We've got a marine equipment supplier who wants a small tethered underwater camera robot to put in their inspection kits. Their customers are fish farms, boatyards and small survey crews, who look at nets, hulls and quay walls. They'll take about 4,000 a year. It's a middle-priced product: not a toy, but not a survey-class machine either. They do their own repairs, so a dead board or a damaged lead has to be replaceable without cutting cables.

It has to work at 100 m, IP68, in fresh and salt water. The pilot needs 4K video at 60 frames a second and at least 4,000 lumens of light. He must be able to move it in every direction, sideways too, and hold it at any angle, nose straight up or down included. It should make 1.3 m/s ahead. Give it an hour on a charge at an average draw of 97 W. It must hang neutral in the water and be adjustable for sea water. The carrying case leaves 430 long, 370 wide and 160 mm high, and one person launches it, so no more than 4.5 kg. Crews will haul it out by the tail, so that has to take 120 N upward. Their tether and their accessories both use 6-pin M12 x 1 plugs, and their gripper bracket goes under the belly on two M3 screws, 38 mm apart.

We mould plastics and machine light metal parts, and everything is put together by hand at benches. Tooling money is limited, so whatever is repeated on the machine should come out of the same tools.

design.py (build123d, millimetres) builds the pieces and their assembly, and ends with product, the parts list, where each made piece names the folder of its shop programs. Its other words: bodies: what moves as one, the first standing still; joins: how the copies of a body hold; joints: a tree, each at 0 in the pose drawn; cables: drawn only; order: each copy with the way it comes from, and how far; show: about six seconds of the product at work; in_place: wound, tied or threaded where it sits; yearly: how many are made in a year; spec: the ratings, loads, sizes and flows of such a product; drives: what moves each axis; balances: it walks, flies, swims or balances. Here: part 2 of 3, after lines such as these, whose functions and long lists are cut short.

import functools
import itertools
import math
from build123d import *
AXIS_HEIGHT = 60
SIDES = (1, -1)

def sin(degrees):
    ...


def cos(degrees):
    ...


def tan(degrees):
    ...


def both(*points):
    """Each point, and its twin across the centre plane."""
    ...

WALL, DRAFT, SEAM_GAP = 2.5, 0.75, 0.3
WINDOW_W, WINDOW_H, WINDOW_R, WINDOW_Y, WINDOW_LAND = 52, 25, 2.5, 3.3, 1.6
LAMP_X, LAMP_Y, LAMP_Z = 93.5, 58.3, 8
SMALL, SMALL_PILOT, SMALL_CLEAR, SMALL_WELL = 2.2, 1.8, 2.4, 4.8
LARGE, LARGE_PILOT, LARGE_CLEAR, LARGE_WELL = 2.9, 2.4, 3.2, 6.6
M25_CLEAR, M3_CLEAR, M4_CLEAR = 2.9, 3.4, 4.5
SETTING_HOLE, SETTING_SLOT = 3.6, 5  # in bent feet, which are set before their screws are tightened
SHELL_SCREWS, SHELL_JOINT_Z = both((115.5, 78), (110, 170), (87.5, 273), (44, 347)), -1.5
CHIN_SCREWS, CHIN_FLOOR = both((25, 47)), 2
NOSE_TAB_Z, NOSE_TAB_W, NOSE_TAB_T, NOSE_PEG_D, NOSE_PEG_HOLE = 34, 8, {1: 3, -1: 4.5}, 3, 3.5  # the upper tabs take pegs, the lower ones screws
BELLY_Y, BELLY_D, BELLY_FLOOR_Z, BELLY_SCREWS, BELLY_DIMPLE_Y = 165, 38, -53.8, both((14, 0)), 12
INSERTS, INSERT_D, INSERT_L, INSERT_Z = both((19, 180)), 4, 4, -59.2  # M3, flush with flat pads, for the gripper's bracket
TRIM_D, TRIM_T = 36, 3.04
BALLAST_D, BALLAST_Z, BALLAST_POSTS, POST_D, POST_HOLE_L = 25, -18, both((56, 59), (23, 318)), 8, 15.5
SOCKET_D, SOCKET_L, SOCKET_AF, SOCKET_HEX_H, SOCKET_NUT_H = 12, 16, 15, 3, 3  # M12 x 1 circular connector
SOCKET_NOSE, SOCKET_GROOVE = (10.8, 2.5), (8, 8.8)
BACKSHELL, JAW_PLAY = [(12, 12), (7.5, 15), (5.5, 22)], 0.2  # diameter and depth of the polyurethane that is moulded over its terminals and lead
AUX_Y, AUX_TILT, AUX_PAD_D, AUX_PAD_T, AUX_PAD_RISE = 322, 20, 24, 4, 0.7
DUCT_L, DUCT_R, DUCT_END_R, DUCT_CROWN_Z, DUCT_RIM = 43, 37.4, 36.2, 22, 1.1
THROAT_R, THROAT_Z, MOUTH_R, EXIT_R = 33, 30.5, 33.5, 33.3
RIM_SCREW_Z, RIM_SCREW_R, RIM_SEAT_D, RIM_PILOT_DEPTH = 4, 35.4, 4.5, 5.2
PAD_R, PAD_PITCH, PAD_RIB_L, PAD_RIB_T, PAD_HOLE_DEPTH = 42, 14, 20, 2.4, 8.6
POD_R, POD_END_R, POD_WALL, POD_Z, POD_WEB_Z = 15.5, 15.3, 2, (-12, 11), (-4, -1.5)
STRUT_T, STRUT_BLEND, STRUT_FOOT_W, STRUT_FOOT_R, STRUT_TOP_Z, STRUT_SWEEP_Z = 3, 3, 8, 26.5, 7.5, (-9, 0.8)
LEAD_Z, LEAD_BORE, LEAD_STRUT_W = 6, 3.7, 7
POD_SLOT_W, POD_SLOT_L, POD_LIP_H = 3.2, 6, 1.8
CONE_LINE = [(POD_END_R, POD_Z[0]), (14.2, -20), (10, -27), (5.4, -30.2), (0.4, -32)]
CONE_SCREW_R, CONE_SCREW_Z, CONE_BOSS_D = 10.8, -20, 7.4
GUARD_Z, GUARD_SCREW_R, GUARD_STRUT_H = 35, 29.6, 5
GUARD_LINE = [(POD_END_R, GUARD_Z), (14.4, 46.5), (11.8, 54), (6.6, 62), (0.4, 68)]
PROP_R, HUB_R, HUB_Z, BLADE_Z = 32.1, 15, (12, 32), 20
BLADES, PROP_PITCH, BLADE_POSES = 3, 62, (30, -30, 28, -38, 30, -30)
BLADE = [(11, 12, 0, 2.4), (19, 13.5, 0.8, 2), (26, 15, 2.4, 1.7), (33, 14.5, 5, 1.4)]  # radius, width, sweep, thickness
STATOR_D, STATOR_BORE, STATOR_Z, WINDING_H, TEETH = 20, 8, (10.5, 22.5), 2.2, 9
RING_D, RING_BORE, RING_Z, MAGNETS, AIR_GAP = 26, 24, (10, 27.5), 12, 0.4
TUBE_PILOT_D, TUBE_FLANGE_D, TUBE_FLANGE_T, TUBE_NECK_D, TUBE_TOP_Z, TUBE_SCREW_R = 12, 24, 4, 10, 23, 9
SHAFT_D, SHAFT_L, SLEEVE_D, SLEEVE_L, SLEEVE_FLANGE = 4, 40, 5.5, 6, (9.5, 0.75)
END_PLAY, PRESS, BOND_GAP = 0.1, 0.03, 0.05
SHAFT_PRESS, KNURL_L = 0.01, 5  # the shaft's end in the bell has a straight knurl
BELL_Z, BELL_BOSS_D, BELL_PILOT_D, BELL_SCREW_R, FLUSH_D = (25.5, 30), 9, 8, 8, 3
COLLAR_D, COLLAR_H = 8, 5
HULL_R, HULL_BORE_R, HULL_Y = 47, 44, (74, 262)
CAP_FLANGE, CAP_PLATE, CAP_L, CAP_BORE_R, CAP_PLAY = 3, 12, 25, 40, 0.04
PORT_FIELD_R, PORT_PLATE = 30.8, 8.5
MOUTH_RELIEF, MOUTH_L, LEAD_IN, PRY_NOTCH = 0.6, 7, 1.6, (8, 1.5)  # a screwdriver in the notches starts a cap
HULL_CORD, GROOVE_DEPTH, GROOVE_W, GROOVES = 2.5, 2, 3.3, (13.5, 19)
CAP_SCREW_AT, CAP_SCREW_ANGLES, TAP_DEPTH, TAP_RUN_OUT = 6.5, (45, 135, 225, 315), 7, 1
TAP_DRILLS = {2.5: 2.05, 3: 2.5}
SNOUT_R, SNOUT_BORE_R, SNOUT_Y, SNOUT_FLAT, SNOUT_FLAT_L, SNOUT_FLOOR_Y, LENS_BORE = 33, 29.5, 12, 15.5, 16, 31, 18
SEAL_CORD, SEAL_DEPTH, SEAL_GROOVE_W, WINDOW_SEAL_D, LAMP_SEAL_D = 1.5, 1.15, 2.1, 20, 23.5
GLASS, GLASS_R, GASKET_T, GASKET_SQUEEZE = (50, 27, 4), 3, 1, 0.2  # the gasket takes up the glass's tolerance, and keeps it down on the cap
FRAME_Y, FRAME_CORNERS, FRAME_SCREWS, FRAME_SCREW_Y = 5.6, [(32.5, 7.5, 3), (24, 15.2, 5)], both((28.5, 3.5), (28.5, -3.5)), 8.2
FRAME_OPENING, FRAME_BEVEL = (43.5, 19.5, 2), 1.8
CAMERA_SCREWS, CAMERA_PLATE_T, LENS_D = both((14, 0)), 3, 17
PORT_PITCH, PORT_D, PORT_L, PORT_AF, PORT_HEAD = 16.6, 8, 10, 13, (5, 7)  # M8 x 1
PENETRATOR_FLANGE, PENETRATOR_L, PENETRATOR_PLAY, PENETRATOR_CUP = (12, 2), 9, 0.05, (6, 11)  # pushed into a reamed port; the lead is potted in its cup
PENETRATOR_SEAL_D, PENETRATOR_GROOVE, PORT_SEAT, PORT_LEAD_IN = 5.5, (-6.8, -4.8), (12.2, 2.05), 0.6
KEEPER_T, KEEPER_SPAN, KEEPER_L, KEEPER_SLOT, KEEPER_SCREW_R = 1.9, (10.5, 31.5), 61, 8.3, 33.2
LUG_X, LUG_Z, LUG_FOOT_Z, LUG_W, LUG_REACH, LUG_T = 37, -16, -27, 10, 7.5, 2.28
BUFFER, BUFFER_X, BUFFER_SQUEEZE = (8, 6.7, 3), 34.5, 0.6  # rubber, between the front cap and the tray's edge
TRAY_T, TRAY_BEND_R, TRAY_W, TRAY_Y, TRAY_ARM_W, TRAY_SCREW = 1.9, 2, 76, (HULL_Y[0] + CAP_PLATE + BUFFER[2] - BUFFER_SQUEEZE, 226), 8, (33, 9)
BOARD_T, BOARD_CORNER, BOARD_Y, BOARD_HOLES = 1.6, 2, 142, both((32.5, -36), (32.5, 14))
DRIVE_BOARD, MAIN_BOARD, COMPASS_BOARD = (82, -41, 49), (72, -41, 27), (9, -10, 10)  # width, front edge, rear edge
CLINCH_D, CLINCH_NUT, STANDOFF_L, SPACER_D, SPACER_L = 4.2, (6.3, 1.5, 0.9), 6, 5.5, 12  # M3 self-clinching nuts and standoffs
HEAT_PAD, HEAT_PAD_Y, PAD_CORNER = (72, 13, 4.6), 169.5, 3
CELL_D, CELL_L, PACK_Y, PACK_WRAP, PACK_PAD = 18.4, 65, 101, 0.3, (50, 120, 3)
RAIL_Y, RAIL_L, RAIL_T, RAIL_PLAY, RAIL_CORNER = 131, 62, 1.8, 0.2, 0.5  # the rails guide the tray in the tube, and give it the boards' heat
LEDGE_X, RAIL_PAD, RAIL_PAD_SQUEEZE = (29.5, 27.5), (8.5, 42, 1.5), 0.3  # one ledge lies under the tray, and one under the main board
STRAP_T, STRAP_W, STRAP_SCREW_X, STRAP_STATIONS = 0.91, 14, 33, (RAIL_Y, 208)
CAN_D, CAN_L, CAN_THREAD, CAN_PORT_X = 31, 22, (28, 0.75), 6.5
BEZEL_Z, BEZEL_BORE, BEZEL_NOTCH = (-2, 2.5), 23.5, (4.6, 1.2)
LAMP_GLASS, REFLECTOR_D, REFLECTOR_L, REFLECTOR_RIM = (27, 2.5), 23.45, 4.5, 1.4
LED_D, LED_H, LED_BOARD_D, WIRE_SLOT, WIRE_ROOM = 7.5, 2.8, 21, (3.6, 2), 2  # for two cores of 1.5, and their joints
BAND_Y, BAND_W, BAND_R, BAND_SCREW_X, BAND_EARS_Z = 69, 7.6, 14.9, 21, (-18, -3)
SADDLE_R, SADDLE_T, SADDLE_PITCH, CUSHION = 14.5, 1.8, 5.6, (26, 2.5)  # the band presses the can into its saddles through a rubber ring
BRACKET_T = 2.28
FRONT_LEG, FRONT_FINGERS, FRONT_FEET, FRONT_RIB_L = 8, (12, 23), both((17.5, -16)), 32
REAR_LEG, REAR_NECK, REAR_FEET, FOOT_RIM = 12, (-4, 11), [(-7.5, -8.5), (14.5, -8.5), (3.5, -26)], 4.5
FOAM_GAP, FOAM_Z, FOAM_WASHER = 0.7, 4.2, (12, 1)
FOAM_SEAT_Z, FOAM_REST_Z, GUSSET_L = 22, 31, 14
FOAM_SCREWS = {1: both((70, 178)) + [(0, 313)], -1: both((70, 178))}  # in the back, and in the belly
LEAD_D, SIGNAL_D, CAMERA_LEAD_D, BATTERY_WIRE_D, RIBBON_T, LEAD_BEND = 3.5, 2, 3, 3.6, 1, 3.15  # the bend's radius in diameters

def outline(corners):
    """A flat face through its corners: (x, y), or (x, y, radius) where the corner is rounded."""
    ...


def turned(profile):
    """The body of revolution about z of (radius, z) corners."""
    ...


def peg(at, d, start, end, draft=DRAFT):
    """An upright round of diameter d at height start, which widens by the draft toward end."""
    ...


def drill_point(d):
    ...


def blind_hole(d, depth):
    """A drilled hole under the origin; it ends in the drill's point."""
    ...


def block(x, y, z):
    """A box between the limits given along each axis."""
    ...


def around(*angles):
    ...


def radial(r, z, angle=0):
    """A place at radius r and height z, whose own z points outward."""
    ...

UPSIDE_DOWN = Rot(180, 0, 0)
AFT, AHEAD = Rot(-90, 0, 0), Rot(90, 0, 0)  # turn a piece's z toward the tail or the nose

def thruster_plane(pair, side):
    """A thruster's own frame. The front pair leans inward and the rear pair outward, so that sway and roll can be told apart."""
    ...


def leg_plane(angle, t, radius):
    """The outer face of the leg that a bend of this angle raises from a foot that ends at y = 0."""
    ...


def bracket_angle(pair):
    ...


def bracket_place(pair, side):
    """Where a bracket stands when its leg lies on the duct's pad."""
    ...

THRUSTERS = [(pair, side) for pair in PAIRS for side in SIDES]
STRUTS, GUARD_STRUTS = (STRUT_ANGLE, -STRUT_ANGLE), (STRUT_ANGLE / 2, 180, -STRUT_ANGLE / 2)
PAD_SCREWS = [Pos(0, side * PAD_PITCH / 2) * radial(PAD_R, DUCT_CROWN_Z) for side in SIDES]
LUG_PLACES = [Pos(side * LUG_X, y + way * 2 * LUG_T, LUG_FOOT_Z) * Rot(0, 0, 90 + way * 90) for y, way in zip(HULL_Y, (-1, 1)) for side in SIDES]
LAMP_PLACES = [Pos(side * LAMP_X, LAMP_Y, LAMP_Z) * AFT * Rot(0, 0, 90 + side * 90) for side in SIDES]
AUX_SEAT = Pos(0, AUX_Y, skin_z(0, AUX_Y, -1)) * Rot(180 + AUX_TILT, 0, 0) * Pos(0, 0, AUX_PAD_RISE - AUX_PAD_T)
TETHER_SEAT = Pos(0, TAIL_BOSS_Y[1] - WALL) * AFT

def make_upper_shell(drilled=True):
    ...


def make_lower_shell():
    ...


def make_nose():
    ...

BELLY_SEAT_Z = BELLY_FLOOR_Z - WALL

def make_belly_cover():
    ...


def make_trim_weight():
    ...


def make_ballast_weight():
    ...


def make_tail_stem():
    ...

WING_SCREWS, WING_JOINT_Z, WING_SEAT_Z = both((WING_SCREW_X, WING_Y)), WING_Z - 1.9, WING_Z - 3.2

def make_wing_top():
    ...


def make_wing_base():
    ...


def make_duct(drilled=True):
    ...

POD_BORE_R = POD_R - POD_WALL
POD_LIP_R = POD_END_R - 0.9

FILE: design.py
def make_motor_mount(drilled=True):
    (low, high), (web_low, web_high) = POD_Z, POD_WEB_Z
    bore_at = lambda z: MOUTH_R - (MOUTH_R - THROAT_R) * z / THROAT_Z
    half = [(POD_R - 1.5, STRUT_T / 2 + STRUT_BLEND), (POD_R + 1, STRUT_T / 2, STRUT_BLEND), (STRUT_FOOT_R - 1, STRUT_T / 2), (STRUT_FOOT_R + 2, STRUT_FOOT_W / 2 - 1.4), (THROAT_R - 1, STRUT_FOOT_W / 2), (MOUTH_R + 1, STRUT_FOOT_W / 2)]
    with BuildPart() as struts:
        for end in (STRUT_TOP_Z, low):
            with BuildSketch(Plane.XY.offset(LEAD_Z)):
                with Locations(*around(*STRUTS)):
                    add(outline(half + [(x, -y, *radius) for x, y, *radius in reversed(half)]))
            extrude(amount=end - LEAD_Z, taper=DRAFT)
        add(turned([(POD_R - 2, STRUT_SWEEP_Z[0]), (POD_R + 1, STRUT_SWEEP_Z[0]), (STRUT_FOOT_R + 1, STRUT_SWEEP_Z[1]), (bore_at(STRUT_SWEEP_Z[1]), STRUT_SWEEP_Z[1]), (bore_at(high), high), (POD_R - 2, high)]), mode=Mode.INTERSECT)
    with BuildPart() as lead_strut:
        with BuildSketch(Plane.YZ.offset(POD_BORE_R - 1)):
            add(outline([(LEAD_STRUT_W / 2 - 0.3, low), (LEAD_STRUT_W / 2, LEAD_Z), (-LEAD_STRUT_W / 2, LEAD_Z), (-LEAD_STRUT_W / 2 + 0.3, low)]))
            with Locations((0, LEAD_Z)):
                Circle(LEAD_STRUT_W / 2)
        extrude(amount=DUCT_END_R - POD_BORE_R + 1)
        with BuildSketch(Plane.XZ):
            add(outline([(0, STRUT_SWEEP_Z[0]), (POD_R + 1, STRUT_SWEEP_Z[0]), (THROAT_R - 1, STRUT_SWEEP_Z[1]), (DUCT_R, STRUT_SWEEP_Z[1]), (DUCT_R, low - 1), (0, low - 1)]))
        extrude(amount=LEAD_STRUT_W, both=True, mode=Mode.SUBTRACT)
        with BuildSketch(Plane.XY.offset(LEAD_Z - LEAD_BORE / 2 - 1.6)):  # cored from the leading edge
            with Locations((POD_R + 6.5, 0)):
                SlotOverall(11, 3)
        extrude(amount=low, taper=-DRAFT, mode=Mode.SUBTRACT)
    with BuildPart() as mount:
        add([struts.part, lead_strut.part, Rot(0, 0, 90) * turned([(0, low), (POD_END_R, low), (POD_R, LEAD_Z), (POD_R - 0.1, high), (0, high)])])
        add([peg((0, 0), 2 * POD_BORE_R - 0.3, web_high, high), peg((0, 0), 2 * POD_BORE_R - 0.6, web_low, low), peg((0, 0), 2 * POD_LIP_R, low, low + POD_LIP_H + 0.2, 0)], mode=Mode.SUBTRACT)
        add(peg((-CONE_SCREW_R, 0), 5, low, web_low))
        add(block((-CONE_SCREW_R - 1, -POD_BORE_R), (-1.5, 1.5), (low + POD_LIP_H + 0.2, web_low)))
        add(peg((-CONE_SCREW_R, 0), SMALL_PILOT, low, web_high, -0.5), mode=Mode.SUBTRACT)
        with Locations((0, 0, web_high)):
            Hole(TUBE_PILOT_D / 2 + 0.05)
            with Locations((0, TUBE_SCREW_R), (0, -TUBE_SCREW_R)):
                Hole(M25_CLEAR / 2)
        add(radial(0, LEAD_Z) * peg((0, 0), LEAD_BORE, POD_BORE_R - 1, DUCT_R, 0.5), mode=Mode.SUBTRACT)
        if drilled:
            add([radial(MOUTH_R, RIM_SCREW_Z, a) * blind_hole(SMALL_PILOT, RIM_PILOT_DEPTH) for a in STRUTS], mode=Mode.SUBTRACT)
        with BuildSketch(Plane.XZ.offset(POD_BORE_R - 1).shift_origin((0, 1 - POD_BORE_R, low))):  # flushing slot
            SlotOverall(2 * POD_SLOT_L, POD_SLOT_W, rotation=90)
        extrude(amount=4, mode=Mode.SUBTRACT)
    return mount.part


def ogive(line, inset=0.0):
    """A cone with a curved side through (radius, z) points from its base to its tip, or the room inside it."""
    way = math.copysign(1, line[-1][1] - line[0][1])
    curve = Edge.make_spline(line)
    points = [curve @ (k / 8) + (curve % (k / 8)).rotate(Axis.Z, way * 90) * inset for k in range(9)]
    points = [Vector(points[0].X, line[0][1])] + [p for p in points[1:] if p.X > 0.3]
    ends = [points[-1], Vector(0, points[-1].Y), Vector(0, line[0][1]), points[0]]
    return Solid.revolve(Plane.XZ * Face(Wire([Edge.make_spline(points), *(Edge.make_line(a, b) for a, b in zip(ends, ends[1:]))])), 360, Axis.Z)


def cone_well(grow=0.0):
    return peg((-CONE_SCREW_R, 0), SMALL_WELL + 2 * grow, CONE_SCREW_Z + 2 * grow, CONE_LINE[-1][1])


def make_pod_cone():
    base = POD_Z[0]
    with BuildPart() as room:
        add(ogive(CONE_LINE, POD_WALL))
        add(peg((-CONE_SCREW_R, 0), CONE_BOSS_D, base, CONE_LINE[-1][1]), mode=Mode.SUBTRACT)
    with BuildPart() as cone:
        add(ogive(CONE_LINE))
        add([room.part, cone_well()], mode=Mode.SUBTRACT)
        with BuildSketch(Plane.XY.offset(base)):  # locating lip
            Circle(POD_LIP_R - 0.1)
            Circle(POD_END_R - POD_WALL + 0.1, mode=Mode.SUBTRACT)
            with Locations((-POD_R, 0)):
                Rectangle(10, 9, mode=Mode.SUBTRACT)
        extrude(amount=POD_LIP_H)
        add(peg((-CONE_SCREW_R, 0), SMALL_CLEAR, CONE_SCREW_Z, base, 0), mode=Mode.SUBTRACT)
    return cone.part


def make_guard():
    half = [(GUARD_SCREW_R - 5, STRUT_T / 2), (GUARD_SCREW_R - 1.5, 3), (THROAT_R - 0.3, 3.6)]
    with BuildPart() as guard:
        add(ogive(GUARD_LINE))
        with BuildSketch(Plane.XY.offset(GUARD_Z)):
            with Locations(*around(*GUARD_STRUTS)):
                add(outline(half + [(x, -y) for x, y in reversed(half)]))
        extrude(amount=GUARD_STRUT_H, taper=DRAFT)
        with BuildSketch(Plane.XY.offset(GUARD_Z)):
            with Locations(*around(*GUARD_STRUTS)), Locations((POD_R - 2, 0)):
                Rectangle(GUARD_SCREW_R - POD_R - 0.8, STRUT_T, align=(Align.MIN, Align.CENTER))
        extrude(amount=GUARD_STRUT_H, taper=4)
        add(ogive(GUARD_LINE, POD_WALL), mode=Mode.SUBTRACT)
        add([place * peg((GUARD_SCREW_R, 0), SMALL_CLEAR, GUARD_Z, GUARD_Z + GUARD_STRUT_H, 0) for place in around(*GUARD_STRUTS)], mode=Mode.SUBTRACT)
    return guard.part


def blade_sections(hand):
    """Each station of a blade: its plane (x along the chord), chord and thickness. hand 1 is right-handed."""
    for radius, width, sweep, thickness in BLADE:
        slope = PROP_PITCH / (2 * math.pi * radius)
        yield Plane((radius, hand * sweep, BLADE_Z), x_dir=(0, 1, hand * slope), z_dir=(1, 0, 0)), width * math.hypot(1, slope), thickness


def propeller(hand):
    low, high = HUB_Z
    with BuildPart() as blade:
        for plane, chord, thickness in blade_sections(hand):
            with BuildSketch(plane):
                with BuildLine():
                    for way in SIDES:
                        ThreePointArc((-chord / 2, way * 0.4), (0, way * thickness / 2), (chord / 2, way * 0.4))
                        Line((way * chord / 2, -0.4), (way * chord / 2, 0.4))
                make_face()
        loft()
        add(Rot(0, 0, 180) * peg((0, 0), 2 * PROP_R, low, high, 0), mode=Mode.INTERSECT)
    with BuildPart() as prop:
        add(Rot(0, 0, 60) * turned([(0, low), (HUB_R - 0.1, low), (HUB_R, BLADE_Z), (HUB_R - 0.15, high, 1), (0, high)]))
        with PolarLocations(0, BLADES):
            add(blade.part)
        add(peg((0, 0), RING_D + 0.2, BELL_Z[1], low, 0.6), mode=Mode.SUBTRACT)
        with Locations((0, 0, high)):
            Hole(BELL_PILOT_D / 2 + 0.05)
            with PolarLocations(BELL_SCREW_R, 2):
                Hole(FLUSH_D / 2)
            with PolarLocations(BELL_SCREW_R, 2, 90):
                Hole(M25_CLEAR / 2)
    return prop.part


def make_propeller_right():
    return propeller(1)


def make_propeller_left():
    return propeller(-1)


TUBE_FLANGE_Z = (POD_WEB_Z[1], POD_WEB_Z[1] + TUBE_FLANGE_T)
TUBE_PILOT_END = [(TUBE_PILOT_D / 2 - 0.4, POD_WEB_Z[0]), (TUBE_PILOT_D / 2, POD_WEB_Z[0] + 0.4), (TUBE_PILOT_D / 2, TUBE_FLANGE_Z[0]), (TUBE_FLANGE_D / 2, TUBE_FLANGE_Z[0])]
TUBE_SEAT_END = [(STATOR_BORE / 2 - 0.3, TUBE_TOP_Z), ((STATOR_BORE - BOND_GAP) / 2, TUBE_TOP_Z - 0.5), ((STATOR_BORE - BOND_GAP) / 2, STATOR_Z[0]), (TUBE_NECK_D / 2, STATOR_Z[0]), (TUBE_NECK_D / 2, TUBE_FLANGE_Z[1]), (TUBE_FLANGE_D / 2, TUBE_FLANGE_Z[1])]
TUBE_SCREWS, BELL_SCREWS = [(0, side * TUBE_SCREW_R) for side in SIDES], [(0, side * BELL_SCREW_R) for side in SIDES]
BELL_BOSS_Z = TUBE_TOP_Z + SLEEVE_FLANGE[1] + END_PLAY
BELL_INNER_END = [(BELL_BOSS_D / 2, BELL_BOSS_Z), (BELL_BOSS_D / 2, BELL_Z[0]), (RING_BORE / 2 - 0.3, BELL_Z[0]), ((RING_BORE - BOND_GAP) / 2, BELL_Z[0] + 0.5), ((RING_BORE - BOND_GAP) / 2, RING_Z[1]), (RING_D / 2, RING_Z[1])]
BELL_OUTER_END = [(BELL_PILOT_D / 2 - 0.4, HUB_Z[1]), (BELL_PILOT_D / 2, HUB_Z[1] - 0.4), (BELL_PILOT_D / 2, BELL_Z[1]), (RING_D / 2 - 0.3, BELL_Z[1]), (RING_D / 2, BELL_Z[1] - 0.3)]
BORE_LEAD = 0.3


def bore_line(d, start, end):
    """A through bore with a lead-in at both ends, from the height start to the height end."""
    way = math.copysign(BORE_LEAD, end - start)
    return [(d / 2 + BORE_LEAD, start), (d / 2, start + way), (d / 2, end - way), (d / 2 + BORE_LEAD, end)]


def make_stator_tube():
    with BuildPart() as tube:
        add(turned(TUBE_PILOT_END + TUBE_SEAT_END[::-1] + bore_line(SLEEVE_D, TUBE_TOP_Z, POD_WEB_Z[0])))
        with Locations(*TUBE_SCREWS):
            Hole(2.5 / 2)  # M2.5
    return tube.part


def make_rotor_bell():
    with BuildPart() as bell:
        add(turned(BELL_INNER_END + BELL_OUTER_END[::-1] + bore_line(SHAFT_D - SHAFT_PRESS, HUB_Z[1], BELL_BOSS_Z)))
        with Locations(*BELL_SCREWS):
            Hole(2.5 / 2, HUB_Z[1])  # M2.5
        with PolarLocations(BELL_SCREW_R, 2):
            Hole(FLUSH_D / 2, HUB_Z[1])
    return bell.part


def make_stator():
    low, high = STATOR_Z
    with BuildPart() as stator:
        with BuildSketch(Plane.XY.offset(low)):
            Circle(STATOR_D / 2)
            with PolarLocations(STATOR_D / 2, TEETH, 180 / TEETH):
                Rectangle(2, 1.6, mode=Mode.SUBTRACT)
            Circle(STATOR_BORE / 2, mode=Mode.SUBTRACT)
        extrude(amount=high - low)
        with BuildSketch(Plane.XY.offset(low - WINDING_H)):  # coils
            with PolarLocations(0, TEETH):
                add(outline([(5.3, 1.6), (8.7, 2.8), (8.7, -2.8), (5.3, -1.6)]))
        extrude(amount=high - low + 2 * WINDING_H)
        add(block((5.6, 8.5), (-2, 2), (LEAD_Z - 2, low - WINDING_H)))  # potted joint of the lead
    return stator.part


def make_magnet_ring():
    with BuildPart() as ring:
        with BuildSketch(Plane.XY.offset(STATOR_Z[0])):
            Circle(RING_BORE / 2)
            Circle(STATOR_D / 2 + AIR_GAP, mode=Mode.SUBTRACT)
            with PolarLocations(RING_BORE / 2, MAGNETS, 180 / MAGNETS):
                Rectangle(5, 1, mode=Mode.SUBTRACT)
        extrude(amount=STATOR_Z[1] - STATOR_Z[0])
        add(sleeve(RING_D, RING_BORE, *RING_Z))
    return ring.part


def sleeve(d, bore, start, end):
    return turned([(bore / 2, start), (d / 2, start), (d / 2, end), (bore / 2, end)])


def make_sleeve_bearing():
    with BuildPart() as bearing:
        add([sleeve(SLEEVE_D + PRESS, SHAFT_D + 0.05, SLEEVE_FLANGE[1] - SLEEVE_L, 0), sleeve(SLEEVE_FLANGE[0], SHAFT_D + 0.05, 0, SLEEVE_FLANGE[1])])
    return bearing.part


def make_shaft():
    with BuildPart() as shaft:
        Cylinder(SHAFT_D / 2, SHAFT_L, align=(Align.CENTER, Align.CENTER, Align.MIN))
        chamfer(shaft.edges().filter_by(GeomType.CIRCLE), BORE_LEAD)
    return shaft.part


def make_collar():
    with BuildPart() as collar:
        add(sleeve(COLLAR_D, SHAFT_D + 0.02, 0, COLLAR_H))
        add(radial(0, COLLAR_H / 2) * peg((0, 0), 2.5, 0, COLLAR_D, 0), mode=Mode.SUBTRACT)  # M2.5
    return collar.part


# ======== Bent pieces

def angle_piece(foot, leg, angle, t=BRACKET_T, radius=BRACKET_T):
    """Sheet bent once: the foot's sketch ends at y = 0, where the leg's begins."""
    with BuildPart() as piece:
        extrude(foot, t, dir=(0, 0, 1))
        revolve([face for face in piece.faces() if abs(face.center().Y) < 1e-6], Axis((0, 0, t + radius), (1, 0, 0)), angle)
        plane = leg_plane(angle, t, radius)
        extrude(plane * leg, t, dir=plane.z_dir)
    return piece.part


def plate(corners, holes=()):
    """A flat outline with (x, y, diameter) holes."""
    with BuildSketch() as sketch:
        add(outline(corners))
        for x, y, d in holes:
            with Locations((x, y)):
                Circle(d / 2, mode=Mode.SUBTRACT)
    return sketch.sketch


LUG_RISE = LUG_Z - LUG_FOOT_Z - 2 * LUG_T


def lug_flats():
    half = LUG_W / 2
    with BuildSketch() as foot:
        add(outline([(half, 0), (-half, 0), (-half, -LUG_REACH - half, 3), (half, -LUG_REACH - half, 3)]))
        with Locations((0, -LUG_REACH)):
            SlotOverall(SETTING_SLOT, SETTING_HOLE, rotation=90, mode=Mode.SUBTRACT)
    return foot.sketch, plate([(-half, 0), (half, 0), (half, LUG_RISE + half, 4.5), (-half, LUG_RISE + half, 4.5)], [(0, LUG_RISE, SETTING_HOLE)]), 90, LUG_T, LUG_T


def front_bracket_flats():
    (inner, outer), toe, top = FRONT_FINGERS, FRONT_FEET[0][1] - 5.5, FRONT_LEG + PAD_RIB_L / 2
    finger = [(outer, 0), (outer, toe, 3), (inner, toe, 3), (inner, 0)]  # the motor's lead passes between the two
    foot = Sketch() + [plate([(side * x, *rest) for x, *rest in finger], [(*at, SETTING_HOLE)]) for side, at in zip(SIDES, FRONT_FEET)]
    leg = plate([(-outer, 0), (outer, 0), (outer, FRONT_LEG, 3), (5, top, 3), (-5, top, 3), (-outer, FRONT_LEG, 3)], both((PAD_PITCH / 2, FRONT_LEG, SETTING_HOLE)))
    return foot, leg, bracket_angle("front")


def rear_bracket_flats(side):
    (inner, outer), top, angle = REAR_NECK, REAR_LEG + PAD_RIB_L / 2, bracket_angle("rear")
    face = Plane(bracket_place("rear", side) * leg_plane(angle, BRACKET_T, BRACKET_T).location)
    holes = [(*tuple(face.to_local_coords((thruster_plane("rear", side).location * screw).position))[:2], SETTING_HOLE) for screw in PAD_SCREWS]
    flip = lambda corners: [(side * x, *rest) for x, *rest in corners]
    with BuildSketch() as foot:
        add(outline(flip(REAR_FEET)))
        offset(amount=FOOT_RIM)
        add(outline(flip([(outer, 0), (inner, 0), (inner, REAR_FEET[0][1]), (outer, REAR_FEET[0][1])])))
        with Locations(*flip(REAR_FEET)):
            Circle(SETTING_HOLE / 2, mode=Mode.SUBTRACT)
    leg = plate(flip([(inner, 0), (outer, 0), (outer, top, 3), (-outer, top, 3), (-outer, 10, 3), (inner, 3, 2)]), holes)
    return foot.sketch, leg, angle


TRAY_BEND_Y = HULL_Y[1] - CAP_PLATE - TRAY_BEND_R - TRAY_T
STRAP_SCREWS = [(side * STRAP_SCREW_X, y) for y in STRAP_STATIONS for side in SIDES]
STANDOFFS = [(x, BOARD_Y + y) for x, y in BOARD_HOLES]

DRIVE_BOARD_Z = STANDOFF_L - TRAY_T
MAIN_BOARD_Z = DRIVE_BOARD_Z + BOARD_T + SPACER_L


def tray_flats(drilled=True):
    (front, rear), (screw_x, screw_z), arm = TRAY_Y, TRAY_SCREW, TRAY_ARM_W / 2
    half = [(TRAY_W / 2, front, 0.5), (TRAY_W / 2, rear), (screw_x + arm, rear + 6), (screw_x + arm, TRAY_BEND_Y), (screw_x - arm, TRAY_BEND_Y), (screw_x - arm, rear - 10, 4)]
    holes = [(x, y, CLINCH_D) for x, y in STANDOFFS + STRAP_SCREWS]
    foot = Pos(0, -TRAY_BEND_Y) * plate(half + [(-x, *rest) for x, *rest in reversed(half)], holes if drilled else ())
    rise = screw_z - TRAY_BEND_R
    tab = plate([(-arm, 0), (arm, 0), (arm, rise + arm, 3.5), (-arm, rise + arm, 3.5)], [(0, rise, M3_CLEAR)])
    return foot, Sketch() + [Pos(side * screw_x, 0) * tab for side in SIDES], 90, TRAY_T, TRAY_BEND_R


def make_hull_lug():
    return angle_piece(*lug_flats())


def make_front_bracket():
    return angle_piece(*front_bracket_flats())


def make_rear_bracket_left():
    return angle_piece(*rear_bracket_flats(1))


def make_rear_bracket_right():
    return angle_piece(*rear_bracket_flats(-1))


def make_tray():
    return angle_piece(*tray_flats())


def turns(line):
    """The angle by which a line of (x, z, inside radius) points turns to the left at each corner."""
    ways = [Vector(b[0] - a[0], b[1] - a[1]) for a, b in zip(line, line[1:])]
    return [math.degrees(math.atan2(a.cross(b).Z, a.dot(b))) for a, b in zip(ways, ways[1:])]


def strap(line, width, holes):
    """A strip bent along a line of (x, z, inside radius) points, which lies on its underside."""
    under, over = [], []
    for k, ((x, z, radius), turn) in enumerate(zip(line, [0, *turns(line), 0])):
        a, b = line[max(k - 1, 0)], line[max(k, 1)]
        up = Vector(b[0] - a[0], b[1] - a[1]).normalized().rotate(Axis.Z, 90 + turn / 2) * STRAP_T / cos(turn / 2)
        under.append((x, z, radius + STRAP_T * (turn > 0)))
        over.append((x + up.X, z + up.Y, radius + STRAP_T * (turn < 0)))
    with BuildPart() as strip:
        extrude(Plane.XZ * outline(under + over[::-1]), width / 2, both=True)
        add([peg((x, 0), d, z, z + STRAP_T, 0) for x, z, d in holes], mode=Mode.SUBTRACT)
    return strip.part


BAND_LINE = [(-BAND_SCREW_X - 3.8, BAND_EARS_Z[0], 0), (-BAND_R, BAND_EARS_Z[0], STRAP_T), (-BAND_R, BAND_R, BAND_R), (BAND_R, BAND_R, BAND_R), (BAND_R, BAND_EARS_Z[1], STRAP_T), (BAND_SCREW_X + 3.8, BAND_EARS_Z[1], 0)]
BAND_HOLES = [(way * BAND_SCREW_X, z, SETTING_HOLE) for way, z in zip((-1, 1), BAND_EARS_Z)]

# The pack: three cells over two, twice in a row; the tenth place holds the protection board. Its own z points down from the tray.
PACK_R, PACK_GAP, PACK_L = CELL_D / 2 + PACK_WRAP, 2, 2 * CELL_L + 5  # the straps squeeze the pad by a third
CELL_PLACES = [(k * CELL_D, PACK_GAP + PACK_R) for k in (-1, 0, 1)] + [(k * CELL_D / 2, PACK_GAP + PACK_R + CELL_D * sin(60)) for k in (-1, 1)]
STRAP_HALF = [(CELL_D / 2 + PACK_R * tan(30), CELL_PLACES[-1][1] + PACK_R, 4), (CELL_D + PACK_R, CELL_PLACES[0][1] + PACK_R * tan(15), 4), (CELL_D + PACK_R, RAIL_T, STRAP_T), (TRAY_W / 2, RAIL_T, 0)]
STRAP_LINE = [(-x, z, r) for x, z, r in reversed(STRAP_HALF)] + STRAP_HALF
STRAP_HOLES = both((STRAP_SCREW_X, RAIL_T, M3_CLEAR))


def make_lamp_band():
    return strap(BAND_LINE, BAND_W, BAND_HOLES)


def make_battery_strap():
    return strap(STRAP_LINE, STRAP_W, STRAP_HOLES)


# ======== Heat rail

RAIL_H = 2 * (MAIN_BOARD_Z - RAIL_PAD[2] + RAIL_PAD_SQUEEZE)
RAIL_HOLES = [(Pos(STRAP_SCREW_X, 0, -TRAY_T - RAIL_T) * UPSIDE_DOWN, M3_CLEAR), *((Pos(x, y - RAIL_Y, RAIL_H / 2), SPACER_D + 0.2) for x, y in STANDOFFS if x > 0)]


def rail_section():
    """A strip of the tube's own curve, with its two ledges."""
    r = HULL_BORE_R - RAIL_PLAY
    with BuildSketch() as section:
        Circle(r)
        Circle(r - RAIL_T, mode=Mode.SUBTRACT)
        with Locations(*zip(LEDGE_X, (-TRAY_T, RAIL_H / 2))):
            Rectangle(r, RAIL_T, align=(Align.MIN, Align.MAX))
        Circle(r, mode=Mode.INTERSECT)
        Rectangle(r + 1, RAIL_H, align=(Align.MIN, Align.CENTER), mode=Mode.INTERSECT)
        fillet([corner for corner in section.vertices() if abs(corner.Y) > 1e-6], RAIL_CORNER)
    return section.sketch


def make_heat_rail():
    with BuildPart() as rail:
        extrude(Plane.XZ * rail_section(), RAIL_L / 2, both=True)
        add([place * peg((0, 0), d, 1, -RAIL_T - 0.5, 0) for place, d in RAIL_HOLES], mode=Mode.SUBTRACT)
    return rail.part


# ======== Pressure hull. Each cap's own z runs into the hull from its outer face.

SPIGOT_R = HULL_BORE_R - CAP_PLAY
CAP_SPIGOT = [(SPIGOT_R - 0.6, CAP_L), (SPIGOT_R, CAP_L - 1.2), (SPIGOT_R, CAP_FLANGE + MOUTH_L), (SPIGOT_R + MOUTH_RELIEF, CAP_FLANGE + MOUTH_L - MOUTH_RELIEF), (SPIGOT_R + MOUTH_RELIEF, CAP_FLANGE), (HULL_R, CAP_FLANGE)]
CAP_RIM = [(HULL_R - 0.5, 0), (HULL_R, 0.5)]
CAP_HOLLOW = [(CAP_BORE_R + 0.5, CAP_L), (CAP_BORE_R, CAP_L - 0.5), (CAP_BORE_R, CAP_PLATE)]
PORT_FIELD = [(PORT_FIELD_R, CAP_PLATE), (PORT_FIELD_R, PORT_PLATE)]
SNOUT_END, SNOUT_FLOOR = SNOUT_Y - HULL_Y[0], SNOUT_FLOOR_Y - HULL_Y[0]
SNOUT_LINE = [(SNOUT_R - 0.5, SNOUT_END), (SNOUT_R, SNOUT_END + 0.5), (SNOUT_R, 0, 0.8)] + CAP_RIM
SNOUT_HOLLOW = [(SNOUT_BORE_R, CAP_PLATE), (SNOUT_BORE_R, SNOUT_FLOOR), (LENS_BORE / 2, SNOUT_FLOOR), (LENS_BORE / 2, SNOUT_END)]
TUBE_L = HULL_Y[1] - HULL_Y[0] - 2 * CAP_FLANGE
TUBE_MOUTH = [(HULL_BORE_R + MOUTH_RELIEF + 0.3, 0), (HULL_BORE_R + MOUTH_RELIEF, 0.5), (HULL_BORE_R + MOUTH_RELIEF, MOUTH_L), (HULL_BORE_R, MOUTH_L + LEAD_IN)]
FRONT_CAP_PLACE, REAR_CAP_PLACE = Pos(0, HULL_Y[0]) * AFT, Pos(0, HULL_Y[1]) * AHEAD
PORTS = [(PORT_PITCH * i, PORT_PITCH * k) for i in (-1.5, -0.5, 0.5, 1.5) for k in (-1.5, -0.5, 0.5, 1.5) if abs(i * k) < 2]
SCREWED_PORTS = [(side * PORT_PITCH / 2, -side * PORT_PITCH / 2) for side in SIDES]  # the relief valve's and the depth sensor's
LEAD_PORTS = [port for port in PORTS if port not in SCREWED_PORTS]
KEEPER_ANGLES = (45, 225)
KEEPER_SCREWS = [turn * Pos(KEEPER_SCREW_R, 0) for turn in around(0, 90, 180, 270)]


def cap_screw_holes():
    return [radial(SPIGOT_R + MOUTH_RELIEF, CAP_SCREW_AT, a) for a in CAP_SCREW_ANGLES]


def cap_taps(end):
    """Each blind tapped hole of a cap: the place of its mouth (z outward), and the thread."""
    lugs = [Pos(x, -LUG_Z if end == "front" else LUG_Z) * UPSIDE_DOWN for x in (LUG_X, -LUG_X)]
    taps = [(place, 3) for place in cap_screw_holes() + lugs]
    if end == "rear":
        return taps + [(Pos(x, z, CAP_PLATE), 3) for x, z in both(TRAY_SCREW)] + [(place * UPSIDE_DOWN, 3) for place in KEEPER_SCREWS]
    return taps + [(Pos(x, y, SNOUT_END) * UPSIDE_DOWN, 2.5) for x, y in FRAME_SCREWS] + [(Pos(x, y, SNOUT_FLOOR), 2.5) for x, y in CAMERA_SCREWS]


def blind_tap(d):
    """A tapped hole, with the drill's run-out below it."""
    return blind_hole(TAP_DRILLS[d], TAP_DEPTH + TAP_RUN_OUT) + peg((0, 0), d, 1, -TAP_DEPTH, 0)


def seal_grooves():
    return [sleeve(2 * HULL_R, 2 * (HULL_BORE_R - GROOVE_DEPTH), z, z + GROOVE_W) for z in GROOVES]


def make_front_cap():
    with BuildPart() as cap:
        add(turned(SNOUT_LINE + CAP_SPIGOT[::-1] + CAP_HOLLOW + SNOUT_HOLLOW))
        add(seal_grooves(), mode=Mode.SUBTRACT)
        add([block((-HULL_R, HULL_R), (side * SNOUT_FLAT, side * HULL_R), (SNOUT_END, SNOUT_END + SNOUT_FLAT_L)) for side in SIDES], mode=Mode.SUBTRACT)
        add(sleeve(WINDOW_SEAL_D + 2 * SEAL_GROOVE_W, WINDOW_SEAL_D, SNOUT_END, SNOUT_END + SEAL_DEPTH), mode=Mode.SUBTRACT)
        add([place * blind_tap(d) for place, d in cap_taps("front")], mode=Mode.SUBTRACT)
    return cap.part


def make_rear_cap():
    with BuildPart() as cap:
        add(turned([(0, 0)] + CAP_RIM + CAP_SPIGOT[::-1] + CAP_HOLLOW + PORT_FIELD + [(0, PORT_PLATE)]))
        add(seal_grooves(), mode=Mode.SUBTRACT)
        with Locations(*PORTS):
            Hole(PORT_D / 2)
        seat_r, seat_depth = PORT_SEAT[0] / 2, PORT_SEAT[1]
        with Locations(*LEAD_PORTS):  # a seat for the flange, and a lead-in for the O-ring
            add(turned([(0, 0), (seat_r, 0), (seat_r, seat_depth), (PORT_D / 2 + PORT_LEAD_IN, seat_depth), (0, seat_depth + (PORT_D / 2 + PORT_LEAD_IN) / tan(30))]), mode=Mode.SUBTRACT)
        add([place * blind_tap(d) for place, d in cap_taps("rear")], mode=Mode.SUBTRACT)
    return cap.part


# A penetrator's own z runs out of the hull from its flange's outer face.
PENETRATOR_CUP_END = [(PORT_D / 2 - 0.3, PENETRATOR_CUP[1]), (PORT_D / 2, PENETRATOR_CUP[1] - 0.3), (PORT_D / 2, 0), (PENETRATOR_FLANGE[0] / 2, 0)]
PENETRATOR_R = (PORT_D - PENETRATOR_PLAY) / 2
PENETRATOR_PLUG_END = [(PENETRATOR_R - 0.5, -PENETRATOR_L), (PENETRATOR_R, 0.5 - PENETRATOR_L), (PENETRATOR_R, -PENETRATOR_FLANGE[1]), (PENETRATOR_FLANGE[0] / 2, -PENETRATOR_FLANGE[1])]


def make_penetrator():
    cup_d, cup_l = PENETRATOR_CUP
    with BuildPart() as penetrator:
        add(turned(PENETRATOR_CUP_END + PENETRATOR_PLUG_END[::-1] + [(LEAD_BORE / 2, -PENETRATOR_L), (LEAD_BORE / 2, cup_l)]))
        add([sleeve(PORT_D + 1, PENETRATOR_SEAL_D, *PENETRATOR_GROOVE), Pos(0, 0, cup_l) * blind_hole(cup_d, cup_l)], mode=Mode.SUBTRACT)
    return penetrator.part


def make_potting():
    """The polyurethane that is poured round a lead in its penetrator. It seals jacket and cores, and takes the lead's pull."""
    cup_d, cup_l = PENETRATOR_CUP
    with BuildPart() as potting:
        add(turned([(LEAD_D / 2, -PENETRATOR_L), (LEAD_BORE / 2, -PENETRATOR_L), (LEAD_BORE / 2, -drill_point(cup_d - LEAD_BORE)), (cup_d / 2, 0), (cup_d / 2, cup_l), (LEAD_D / 2, cup_l + 1)]))
    return potting.part


def keeper_sketch():
    """A comb that slides round five penetrators from the rim, and lies on their flanges."""
    (inner, outer), half = KEEPER_SPAN, KEEPER_L / 2
    own = lambda places: [at for at in ((Rot(0, 0, -KEEPER_ANGLES[0]) * place).position for place in places) if at.X > 0]
    with BuildSketch() as comb:
        add(outline([(inner, -half), (outer, -half, 6), (outer, half, 6), (inner, half)]))
        for port in own(Pos(at) for at in LEAD_PORTS):
            with Locations((port.X / 2, port.Y)):
                SlotCenterToCenter(port.X, KEEPER_SLOT, mode=Mode.SUBTRACT)
        with Locations(*own(KEEPER_SCREWS)):
            Circle(M3_CLEAR / 2, mode=Mode.SUBTRACT)
    return comb.sketch


def make_keeper():
    with BuildPart() as keeper:
        extrude(keeper_sketch(), KEEPER_T)
    return keeper.part


TUBE_HOLES = [radial(HULL_R, z, a) for z in (CAP_SCREW_AT - CAP_FLANGE, TUBE_L - CAP_SCREW_AT + CAP_FLANGE) for a in CAP_SCREW_ANGLES]


def make_hull_tube():
    with BuildPart() as tube:
        add(turned([(HULL_R, 0), (HULL_R, TUBE_L)] + [(r, TUBE_L - z) for r, z in TUBE_MOUTH] + TUBE_MOUTH[::-1]))
        with Locations(*TUBE_HOLES):
            Hole(M3_CLEAR / 2, 4)
        with Locations((0, 0, 0), (0, 0, TUBE_L)):
            Box(3 * HULL_R, PRY_NOTCH[0], 2 * PRY_NOTCH[1], mode=Mode.SUBTRACT)
    return tube.part


FRAME_OUTLINE = [(sx * x, sy * y, r) for sx, sy in ((1, 1), (-1, 1), (-1, -1), (1, -1)) for x, y, r in FRAME_CORNERS[::sx * sy]]
FRAME_FACE = (WINDOW_W - 0.8, WINDOW_H - 0.8, WINDOW_R)
FRAME_POCKET, POCKET_DEPTH = (GLASS[0] + 0.3, GLASS[1] + 0.3, GLASS_R), GLASS[2] + GASKET_T - GASKET_SQUEEZE
FRAME_T, FRAME_BODY_T, FRAME_SEAT_T = SNOUT_Y - WINDOW_Y, SNOUT_Y - FRAME_Y, SNOUT_Y - FRAME_SCREW_Y


def make_window_frame():
    with BuildPart() as frame:
        extrude(outline(FRAME_OUTLINE), FRAME_BODY_T)
        with BuildSketch():
            RectangleRounded(*FRAME_FACE)
        extrude(amount=FRAME_T)
        with BuildSketch():
            RectangleRounded(*FRAME_POCKET)
        extrude(amount=POCKET_DEPTH, mode=Mode.SUBTRACT)
        with BuildSketch():
            RectangleRounded(*FRAME_OPENING)
        extrude(amount=FRAME_T, mode=Mode.SUBTRACT)
        chamfer(frame.faces().sort_by(Axis.Z)[-1].inner_wires()[0].edges(), FRAME_BEVEL)
        with Locations(*[(x, y, FRAME_BODY_T) for x, y in FRAME_SCREWS]):
            CounterBoreHole(M25_CLEAR / 2, SMALL_WELL / 2, FRAME_BODY_T - FRAME_SEAT_T)
    return frame.part


def make_window_glass():
    with BuildPart() as glass:
        with BuildSketch():
            RectangleRounded(*GLASS[:2], GLASS_R)
        extrude(amount=GLASS[2])
    return glass.part


GASKET_OPENING = (FRAME_OPENING[0] + 0.5, FRAME_OPENING[1] + 0.5, FRAME_OPENING[2])


def make_window_gasket():
    with BuildPart() as gasket:
        with BuildSketch():
            RectangleRounded(*GLASS[:2], GLASS_R)
            RectangleRounded(*GASKET_OPENING, mode=Mode.SUBTRACT)
        extrude(amount=GASKET_T)
    return gasket.part


LENS_Y = SNOUT_Y + 2.6


def make_camera():
    """Lens barrel, sensor plate and video processor; its own z is the robot's y."""
    with BuildPart() as camera:
        add(peg((0, 0), LENS_D, LENS_Y, SNOUT_FLOOR_Y, 0))
        with BuildSketch(Plane.XY.offset(SNOUT_FLOOR_Y)):
            RectangleRounded(36, 30, 3)
            with Locations(*CAMERA_SCREWS):
                Circle(M25_CLEAR / 2, mode=Mode.SUBTRACT)
        extrude(amount=CAMERA_PLATE_T)
        add(block((-10, 10), (-15, 15), (SNOUT_FLOOR_Y + CAMERA_PLATE_T, 70)))
        add([block((x - 0.6, x + 0.6), (-21, 21), (42, 70)) for x in (-9.4, -4.7, 0, 4.7, 9.4)])  # cooling fins
    return camera.part


def make_camera_lens():
    with BuildPart() as lens:
        with BuildSketch(Plane.XZ):
            with BuildLine():
                Polyline((LENS_D / 2 - 1, LENS_Y), (0, LENS_Y), (0, SNOUT_Y + 0.6))
                TangentArc((0, SNOUT_Y + 0.6), (LENS_D / 2 - 1, LENS_Y), tangent=(1, 0))
            make_face()
        revolve(axis=Axis.Z)
    return lens.part


def port_fitting(bore, cup):
    """A hexagon head on an M8 x 1 thread, with a groove for its face seal."""
    with BuildPart() as fitting:
        with BuildSketch():
            RegularPolygon(PORT_AF / 2, 6, major_radius=False, rotation=30)
        extrude(amount=PORT_HEAD[0])
        add(sleeve(PORT_D + 2 * SEAL_GROOVE_W - 0.2, PORT_D, 0, SEAL_DEPTH), mode=Mode.SUBTRACT)
        add(peg((0, 0), PORT_D, -PORT_L, 0, 0))
        if cup:
            add(peg((0, 0), 9, PORT_HEAD[0], PORT_HEAD[0] + cup, 0))
        if bore:
            Hole(bore / 2)
    return fitting.part


def make_lamp_gland():
    return port_fitting(LEAD_BORE, PORT_HEAD[1])


def make_relief_valve():
    return port_fitting(0, PORT_HEAD[1])


def make_depth_sensor():
    return port_fitting(0, 3)


def make_battery():
    with BuildPart() as pack:
        for k, start in enumerate((1.5, CELL_L + 3.5)):
            with BuildSketch(Plane.XZ.offset(-start)):
                with Locations(*CELL_PLACES[:4 + k]):
                    Circle(PACK_R)
            extrude(amount=-CELL_L)
        for start, t in ((0, 1.5), (CELL_L + 1.5, 2), (PACK_L - 1.5, 1.5)):  # cell holders
            with BuildSketch(Plane.XZ.offset(-start)):
                add(outline([(-CELL_D, CELL_PLACES[0][1]), (CELL_D, CELL_PLACES[0][1]), CELL_PLACES[4], CELL_PLACES[3]]))
                offset(amount=PACK_R - 0.6)
            extrude(amount=-t)
        x, z = CELL_PLACES[4]
        add(Pos(x, 0, z) * AFT * peg((0, 0), 2 * PACK_R, 1.5, CELL_L + 1.5, 0))  # protection board in its sleeve
    return pack.part


def pad(w, l, t):
    with BuildPart() as sheet:
        with BuildSketch():
            RectangleRounded(w, l, PAD_CORNER)
        extrude(amount=t)
    return sheet.part


def make_heat_pad():
    return pad(*HEAT_PAD)


def make_rail_pad():
    return pad(*RAIL_PAD)


def make_tray_buffer():
    with BuildPart() as buffer:
        add(turned([(0, 0), (BUFFER[0] / 2, 0), (BUFFER[1] / 2, -BUFFER[2]), (0, -BUFFER[2])]))
    return buffer.part


def make_battery_pad():
    return pad(*PACK_PAD)


def make_desiccant():
    return pad(40, 10, 8)


def board(width, front, rear, holes=BOARD_HOLES):
    with BuildPart() as laminate:
        with BuildSketch():
            with Locations((0, (front + rear) / 2)):
                RectangleRounded(width, rear - front, BOARD_CORNER)
            for at in holes:
                with Locations(at):
                    Circle(LARGE_CLEAR / 2, mode=Mode.SUBTRACT)
        extrude(amount=BOARD_T)
    return laminate.part


def make_drive_board():
    return board(*DRIVE_BOARD)


def make_main_board():
    return board(*MAIN_BOARD)


def make_compass_board():
    return board(*COMPASS_BOARD, holes=())


# ======== Lamp

LAMP_SEAT_Z = BEZEL_Z[1] + LAMP_GLASS[1]
LED_Z = LAMP_SEAT_Z + REFLECTOR_L
CAN_BORE_R, CAN_THREAD_L = (CAN_THREAD[0] - 1.08 * CAN_THREAD[1]) / 2, BEZEL_Z[1] + 0.8
LED_POCKET_R = LED_BOARD_D / 2 + 0.1
CAN_STEPS = [(CAN_BORE_R, LAMP_SEAT_Z + SEAL_DEPTH), (LAMP_SEAL_D / 2, LAMP_SEAT_Z + SEAL_DEPTH), (LAMP_SEAL_D / 2, LED_Z), (LED_POCKET_R, LED_Z), (LED_POCKET_R, LED_Z + BOARD_T), (0, LED_Z + BOARD_T)]
BAND_Z = BAND_Y - LAMP_Y
CAN_GROOVE, CUSHION_GROOVE = ((BAND_Z - width / 2, BAND_Z + width / 2) for width in (BAND_W + 0.5, GROOVE_W))
# The reflector stands on a shoulder of the can. Its rim is the glass's seat, and the inner wall of the O-ring's groove.
REFLECTOR_LINE = [(REFLECTOR_D / 2 - REFLECTOR_RIM, LAMP_SEAT_Z), (LED_D / 2 + 0.35, LED_Z - WIRE_ROOM - 0.4), (LED_D / 2 + 0.35, LED_Z - WIRE_ROOM)]
REFLECTOR_BACK = [(LED_POCKET_R, LED_Z), (LED_POCKET_R, LED_Z - WIRE_ROOM)]


def make_lamp_can():
    with BuildPart() as can:
        add(turned([(0, CAN_L), (CAN_D / 2 - 0.4, CAN_L), (CAN_D / 2, CAN_L - 0.4), (CAN_D / 2, 0), (CAN_THREAD[0] / 2, 0), (CAN_THREAD[0] / 2, CAN_THREAD_L), (CAN_BORE_R, CAN_THREAD_L)] + CAN_STEPS))
        add([sleeve(CAN_D + 1, 2 * SADDLE_R, *CAN_GROOVE), sleeve(CAN_D, CUSHION[0], *CUSHION_GROOVE)], mode=Mode.SUBTRACT)
        add(peg((CAN_PORT_X, 0), PORT_D, LED_Z, CAN_L, 0), mode=Mode.SUBTRACT)
    return can.part


def make_lamp_bezel():
    with BuildPart() as bezel:
        add(sleeve(CAN_THREAD[0], BEZEL_BORE, *BEZEL_Z))
        with Locations((0, 0, BEZEL_Z[0])), PolarLocations(0, 2, angular_range=180):  # for the pin spanner
            Box(CAN_D, BEZEL_NOTCH[0], 2 * BEZEL_NOTCH[1], mode=Mode.SUBTRACT)
    return bezel.part


def make_lamp_glass():
    with BuildPart() as glass:
        add(peg((0, 0), LAMP_GLASS[0], BEZEL_Z[1], LAMP_SEAT_Z, 0))
    return glass.part


def make_reflector():
    with BuildPart() as reflector:
        add(turned(REFLECTOR_LINE + REFLECTOR_BACK[::-1] + [(REFLECTOR_D / 2, LED_Z), (REFLECTOR_D / 2, LAMP_SEAT_Z)]))
    return reflector.part


def make_led():
    with BuildPart() as led:
        add([peg((0, 0), LED_BOARD_D, LED_Z, LED_Z + BOARD_T, 0), turned([(0, LED_Z), (LED_D / 2, LED_Z), (LED_D / 2, LED_Z - LED_H, 1.2), (0, LED_Z - LED_H)])])
        with BuildSketch(Plane.XY.offset(LED_Z)):
            with Locations((CAN_PORT_X, 0)):
                SlotOverall(*WIRE_SLOT, rotation=90)
        extrude(amount=BOARD_T, mode=Mode.SUBTRACT)
    return led.part


# ======== Sockets and standard parts

SOCKET_BACK = BACKSHELL[-1][1]


def make_socket():
    nose_r, nose_z = SOCKET_NOSE[0] / 2, SOCKET_L - SOCKET_NOSE[1]
    with BuildPart() as socket:
        with BuildSketch():
            RegularPolygon(SOCKET_AF / 2, 6, major_radius=False, rotation=30)
        extrude(amount=-SOCKET_HEX_H)
        add(turned([(0, 0), (SOCKET_D / 2, 0), (SOCKET_D / 2, nose_z - 0.4), (nose_r, nose_z), (nose_r, SOCKET_L, 0.4), (4.4, SOCKET_L), (4.4, SOCKET_L - 7), (0, SOCKET_L - 7)]))
        add(sleeve(SOCKET_D + 1, SOCKET_NOSE[0], *SOCKET_GROOVE), mode=Mode.SUBTRACT)
        add(turned([(0, -SOCKET_HEX_H), (BACKSHELL[0][0] / 2, -SOCKET_HEX_H), *((d / 2, -depth) for d, depth in BACKSHELL), (0, -SOCKET_BACK)]))  # the moulded backshell keeps the water from the terminals
        with Locations((0, 0, SOCKET_L - 4.5)), PolarLocations(2.5, 6):
            Cylinder(0.5, 5)
    return socket.part


def nut(across_flats, d, height):
    with BuildPart() as part:
        with BuildSketch():
            RegularPolygon(across_flats / 2, 6, major_radius=False)
            Circle(d / 2, mode=Mode.SUBTRACT)
        extrude(amount=height)
    return part.part


def make_clinch_nut():
    d, height, shank = CLINCH_NUT
    with BuildPart() as part:
        add([sleeve(d, 3, 0, height), sleeve(CLINCH_D, 3, -shank, 0)])
    return part.part


SOCKET_CAP_L = SOCKET_L - AUX_PAD_T - SOCKET_NUT_H


def make_socket_cap():
    with BuildPart() as cap:
        add(turned([(SOCKET_D / 2, -SOCKET_CAP_L), (7.5, -SOCKET_CAP_L), (7.5, 2, 0.8), (0, 2), (0, 0), (SOCKET_D / 2, 0)]))
    return cap.part


HEADS = {"TAPPING": {SMALL: (4.2, 1.8), LARGE: (5.5, 2.4)}, "ISO7380": {2.5: (4.7, 1.4), 3: (5.7, 1.65)}, "ISO4762": {2.5: (4.5, 2.5), 4: (7, 4)}}


def screw(standard, d, length):
    head_d, head_h = HEADS[standard][d]
    tip = (0.1 * d, 0.8 * d) if standard == "TAPPING" else (0.38 * d, 0.12 * d)
    crown = 0.25 if standard == "ISO4762" else 0.55 * head_h
    with BuildPart() as part:
        add(turned([(0, -length), (tip[0], -length), (d / 2, tip[1] - length), (d / 2, 0), (head_d / 2, 0), (head_d / 2, head_h, crown), (0, head_h)]))
        with BuildSketch(Plane.XY.offset(head_h)):
            RegularPolygon(0.4 * d, 6)
        extrude(amount=-head_h / 2, mode=Mode.SUBTRACT)
    return part.part


def ring(d, bore, start, end):
    with BuildPart() as part:
        add(sleeve(d, bore, start, end))
    return part.part


def set_screw(d, length):
    with BuildPart() as part:
        add(turned([(0, -length), (0.38 * d, -length), (d / 2, 0.12 * d - length), (d / 2, 0), (0, 0)]))
        with BuildSketch():
            RegularPolygon(0.3 * d, 6)
        extrude(amount=-1.2, mode=Mode.SUBTRACT)
    return part.part


def o_ring(bore, cord):
    with BuildPart() as part:
        Torus((bore + cord) / 2, cord / 2)
    return part.part


# ======== Assembly

LIFT = Pos(0, 0, AXIS_HEIGHT)
FRAMES = [LIFT * thruster_plane(pair, side).location for pair, side in THRUSTERS]
ROTORS = [frame * Rot(0, 0, pose) for frame, pose in zip(FRAMES, BLADE_POSES)]
HANDS = [-side if pair == "rear" else side for pair, side in THRUSTERS]  # opposite hands cancel their torques
COLLAR_Z = POD_WEB_Z[0] - SLEEVE_FLANGE[1] - END_PLAY - COLLAR_H
COLLAR_TURN = Rot(0, 0, -90)  # its screw is tightened through the pod's flushing slot
FRONT_CAP, REAR_CAP = LIFT * FRONT_CAP_PLACE, LIFT * REAR_CAP_PLACE
WINDOW = LIFT * Pos(0, SNOUT_Y) * AHEAD
LAMPS = [LIFT * place for place in LAMP_PLACES]
LAMP_PORTS = [lamp * Pos(CAN_PORT_X, 0, CAN_L) for lamp in LAMPS]
VALVE_PORT, SENSOR_PORT = (REAR_CAP * Pos(at) * UPSIDE_DOWN for at in SCREWED_PORTS)
PENETRATORS = [REAR_CAP * Pos(*at, PORT_SEAT[1] - PENETRATOR_FLANGE[1]) * UPSIDE_DOWN for at in LEAD_PORTS]
SOCKETS = [LIFT * TETHER_SEAT, LIFT * AUX_SEAT]
UNDER_TRAY = LIFT * Pos(0, 0, -TRAY_T) * Rot(0, 180, 0)
RAILS = [LIFT * Pos(0, RAIL_Y) * turn for turn in around(0, 180)]
KEEPERS = [REAR_CAP * turn * Pos(0, 0, -KEEPER_T) for turn in around(*KEEPER_ANGLES)]
FLOAT_SEATS = [LIFT * Pos(x, y, way * FOAM_SEAT_Z) * Rot(90 + 90 * way, 0, 0) for way in SIDES for x, y in FOAM_SCREWS[way]]
LUG_SEATS = [LIFT * place * leg_plane(90, LUG_T, LUG_T).location * Pos(0, LUG_RISE, LUG_T) for place in LUG_PLACES]

if __name__ == "__main__":
    duct, mount, cone, guard, tube, stator, magnets, bell = make_duct(), make_motor_mount(), make_pod_cone(), make_guard(), make_stator_tube(), make_stator(), make_magnet_ring(), make_rotor_bell()
    right_prop, left_prop, bearing, shaft, collar = make_propeller_right(), make_propeller_left(), make_sleeve_bearing(), make_shaft(), make_collar()
    front_bracket, lug, band, battery_strap, penetrator, socket = make_front_bracket(), make_hull_lug(), make_lamp_band(), make_battery_strap(), make_penetrator(), make_socket()
    can, bezel, lamp_glass, reflector, led = make_lamp_can(), make_lamp_bezel(), make_lamp_glass(), make_reflector(), make_led()
    short, small, slender = (screw("TAPPING", SMALL, length) for length in (6.5, 9.5, 16))
    large, long = (screw("TAPPING", LARGE, length) for length in (9.5, 13))
    m3_6, m3_8, m3_16, m3_20 = (screw("ISO7380", 3, length) for length in (6, 8, 16, 20))
    button, cap_6, cap_8, grub = screw("ISO7380", 2.5, 6), screw("ISO4762", 2.5, 6), screw("ISO4762", 2.5, 8), set_screw(2.5, 3)
    hull_seal, port_seal, lamp_seal, cushion = o_ring(2 * (HULL_BORE_R - GROOVE_DEPTH), HULL_CORD), o_ring(PORT_D, SEAL_CORD), o_ring(LAMP_SEAL_D, SEAL_CORD), o_ring(*CUSHION)
    standoff, spacer, insert = ring(CLINCH_D, 3, 0, STANDOFF_L), ring(SPACER_D, LARGE_CLEAR, 0, SPACER_L), ring(INSERT_D, 3, -INSERT_L, 0)
    washer, socket_nut, clinch_nut = ring(FOAM_WASHER[0], LARGE_CLEAR, 0, FOAM_WASHER[1]), nut(SOCKET_AF + 1, SOCKET_D, SOCKET_NUT_H), make_clinch_nut()

    rail, rail_pad, buffer, strap_spacer, ballast = make_heat_rail(), make_rail_pad(), make_tray_buffer(), ring(7, LARGE_CLEAR, 0, RAIL_T), make_ballast_weight()
    keeper, potting, penetrator_seal, gland = make_keeper(), make_potting(), o_ring(PENETRATOR_SEAL_D, SEAL_CORD), make_lamp_gland()
    assembly = Compound(children=[
        LIFT * make_lower_shell(),  # Lower shell-1
        LIFT * make_upper_shell(),  # Upper shell-1
        LIFT * make_nose(),  # Nose-1
        *[LIFT * Pos(x, y, SHELL_JOINT_Z - WALL) * UPSIDE_DOWN * long for x, y in SHELL_SCREWS],  # Shell screw
        *[LIFT * Pos(x, y, -NOSE_TAB_Z - CHIN_FLOOR) * UPSIDE_DOWN * short for x, y in CHIN_SCREWS],  # Chin screw
        LIFT * Pos(0, BELLY_Y) * make_belly_cover(),  # Belly cover-1
        LIFT * Pos(0, BELLY_Y, BELLY_FLOOR_Z - TRIM_T) * make_trim_weight(),  # Trim weight-1
        *[LIFT * Pos(x, BELLY_Y + y, BELLY_SEAT_Z) * UPSIDE_DOWN * small for x, y in BELLY_SCREWS],  # Belly screw
        *[LIFT * Pos(x, y, INSERT_Z) * UPSIDE_DOWN * insert for x, y in INSERTS],  # Insert
        *[LIFT * Pos(x, y, BALLAST_Z - INSERT_L) * UPSIDE_DOWN * insert for x, y in BALLAST_POSTS],  # Post insert
        *[LIFT * Pos(x, y, BALLAST_Z) * ballast for x, y in BALLAST_POSTS],  # Ballast weight
        *[LIFT * Pos(x, y, BALLAST_Z + TRIM_T) * m3_16 for x, y in BALLAST_POSTS],  # Ballast screw
        LIFT * make_tail_stem(),  # Tail stem-1
        LIFT * make_wing_base(),  # Wing base-1
        LIFT * make_wing_top(),  # Wing top-1
        *[LIFT * Pos(x, y, WING_SEAT_Z) * UPSIDE_DOWN * short for x, y in WING_SCREWS],  # Wing screw
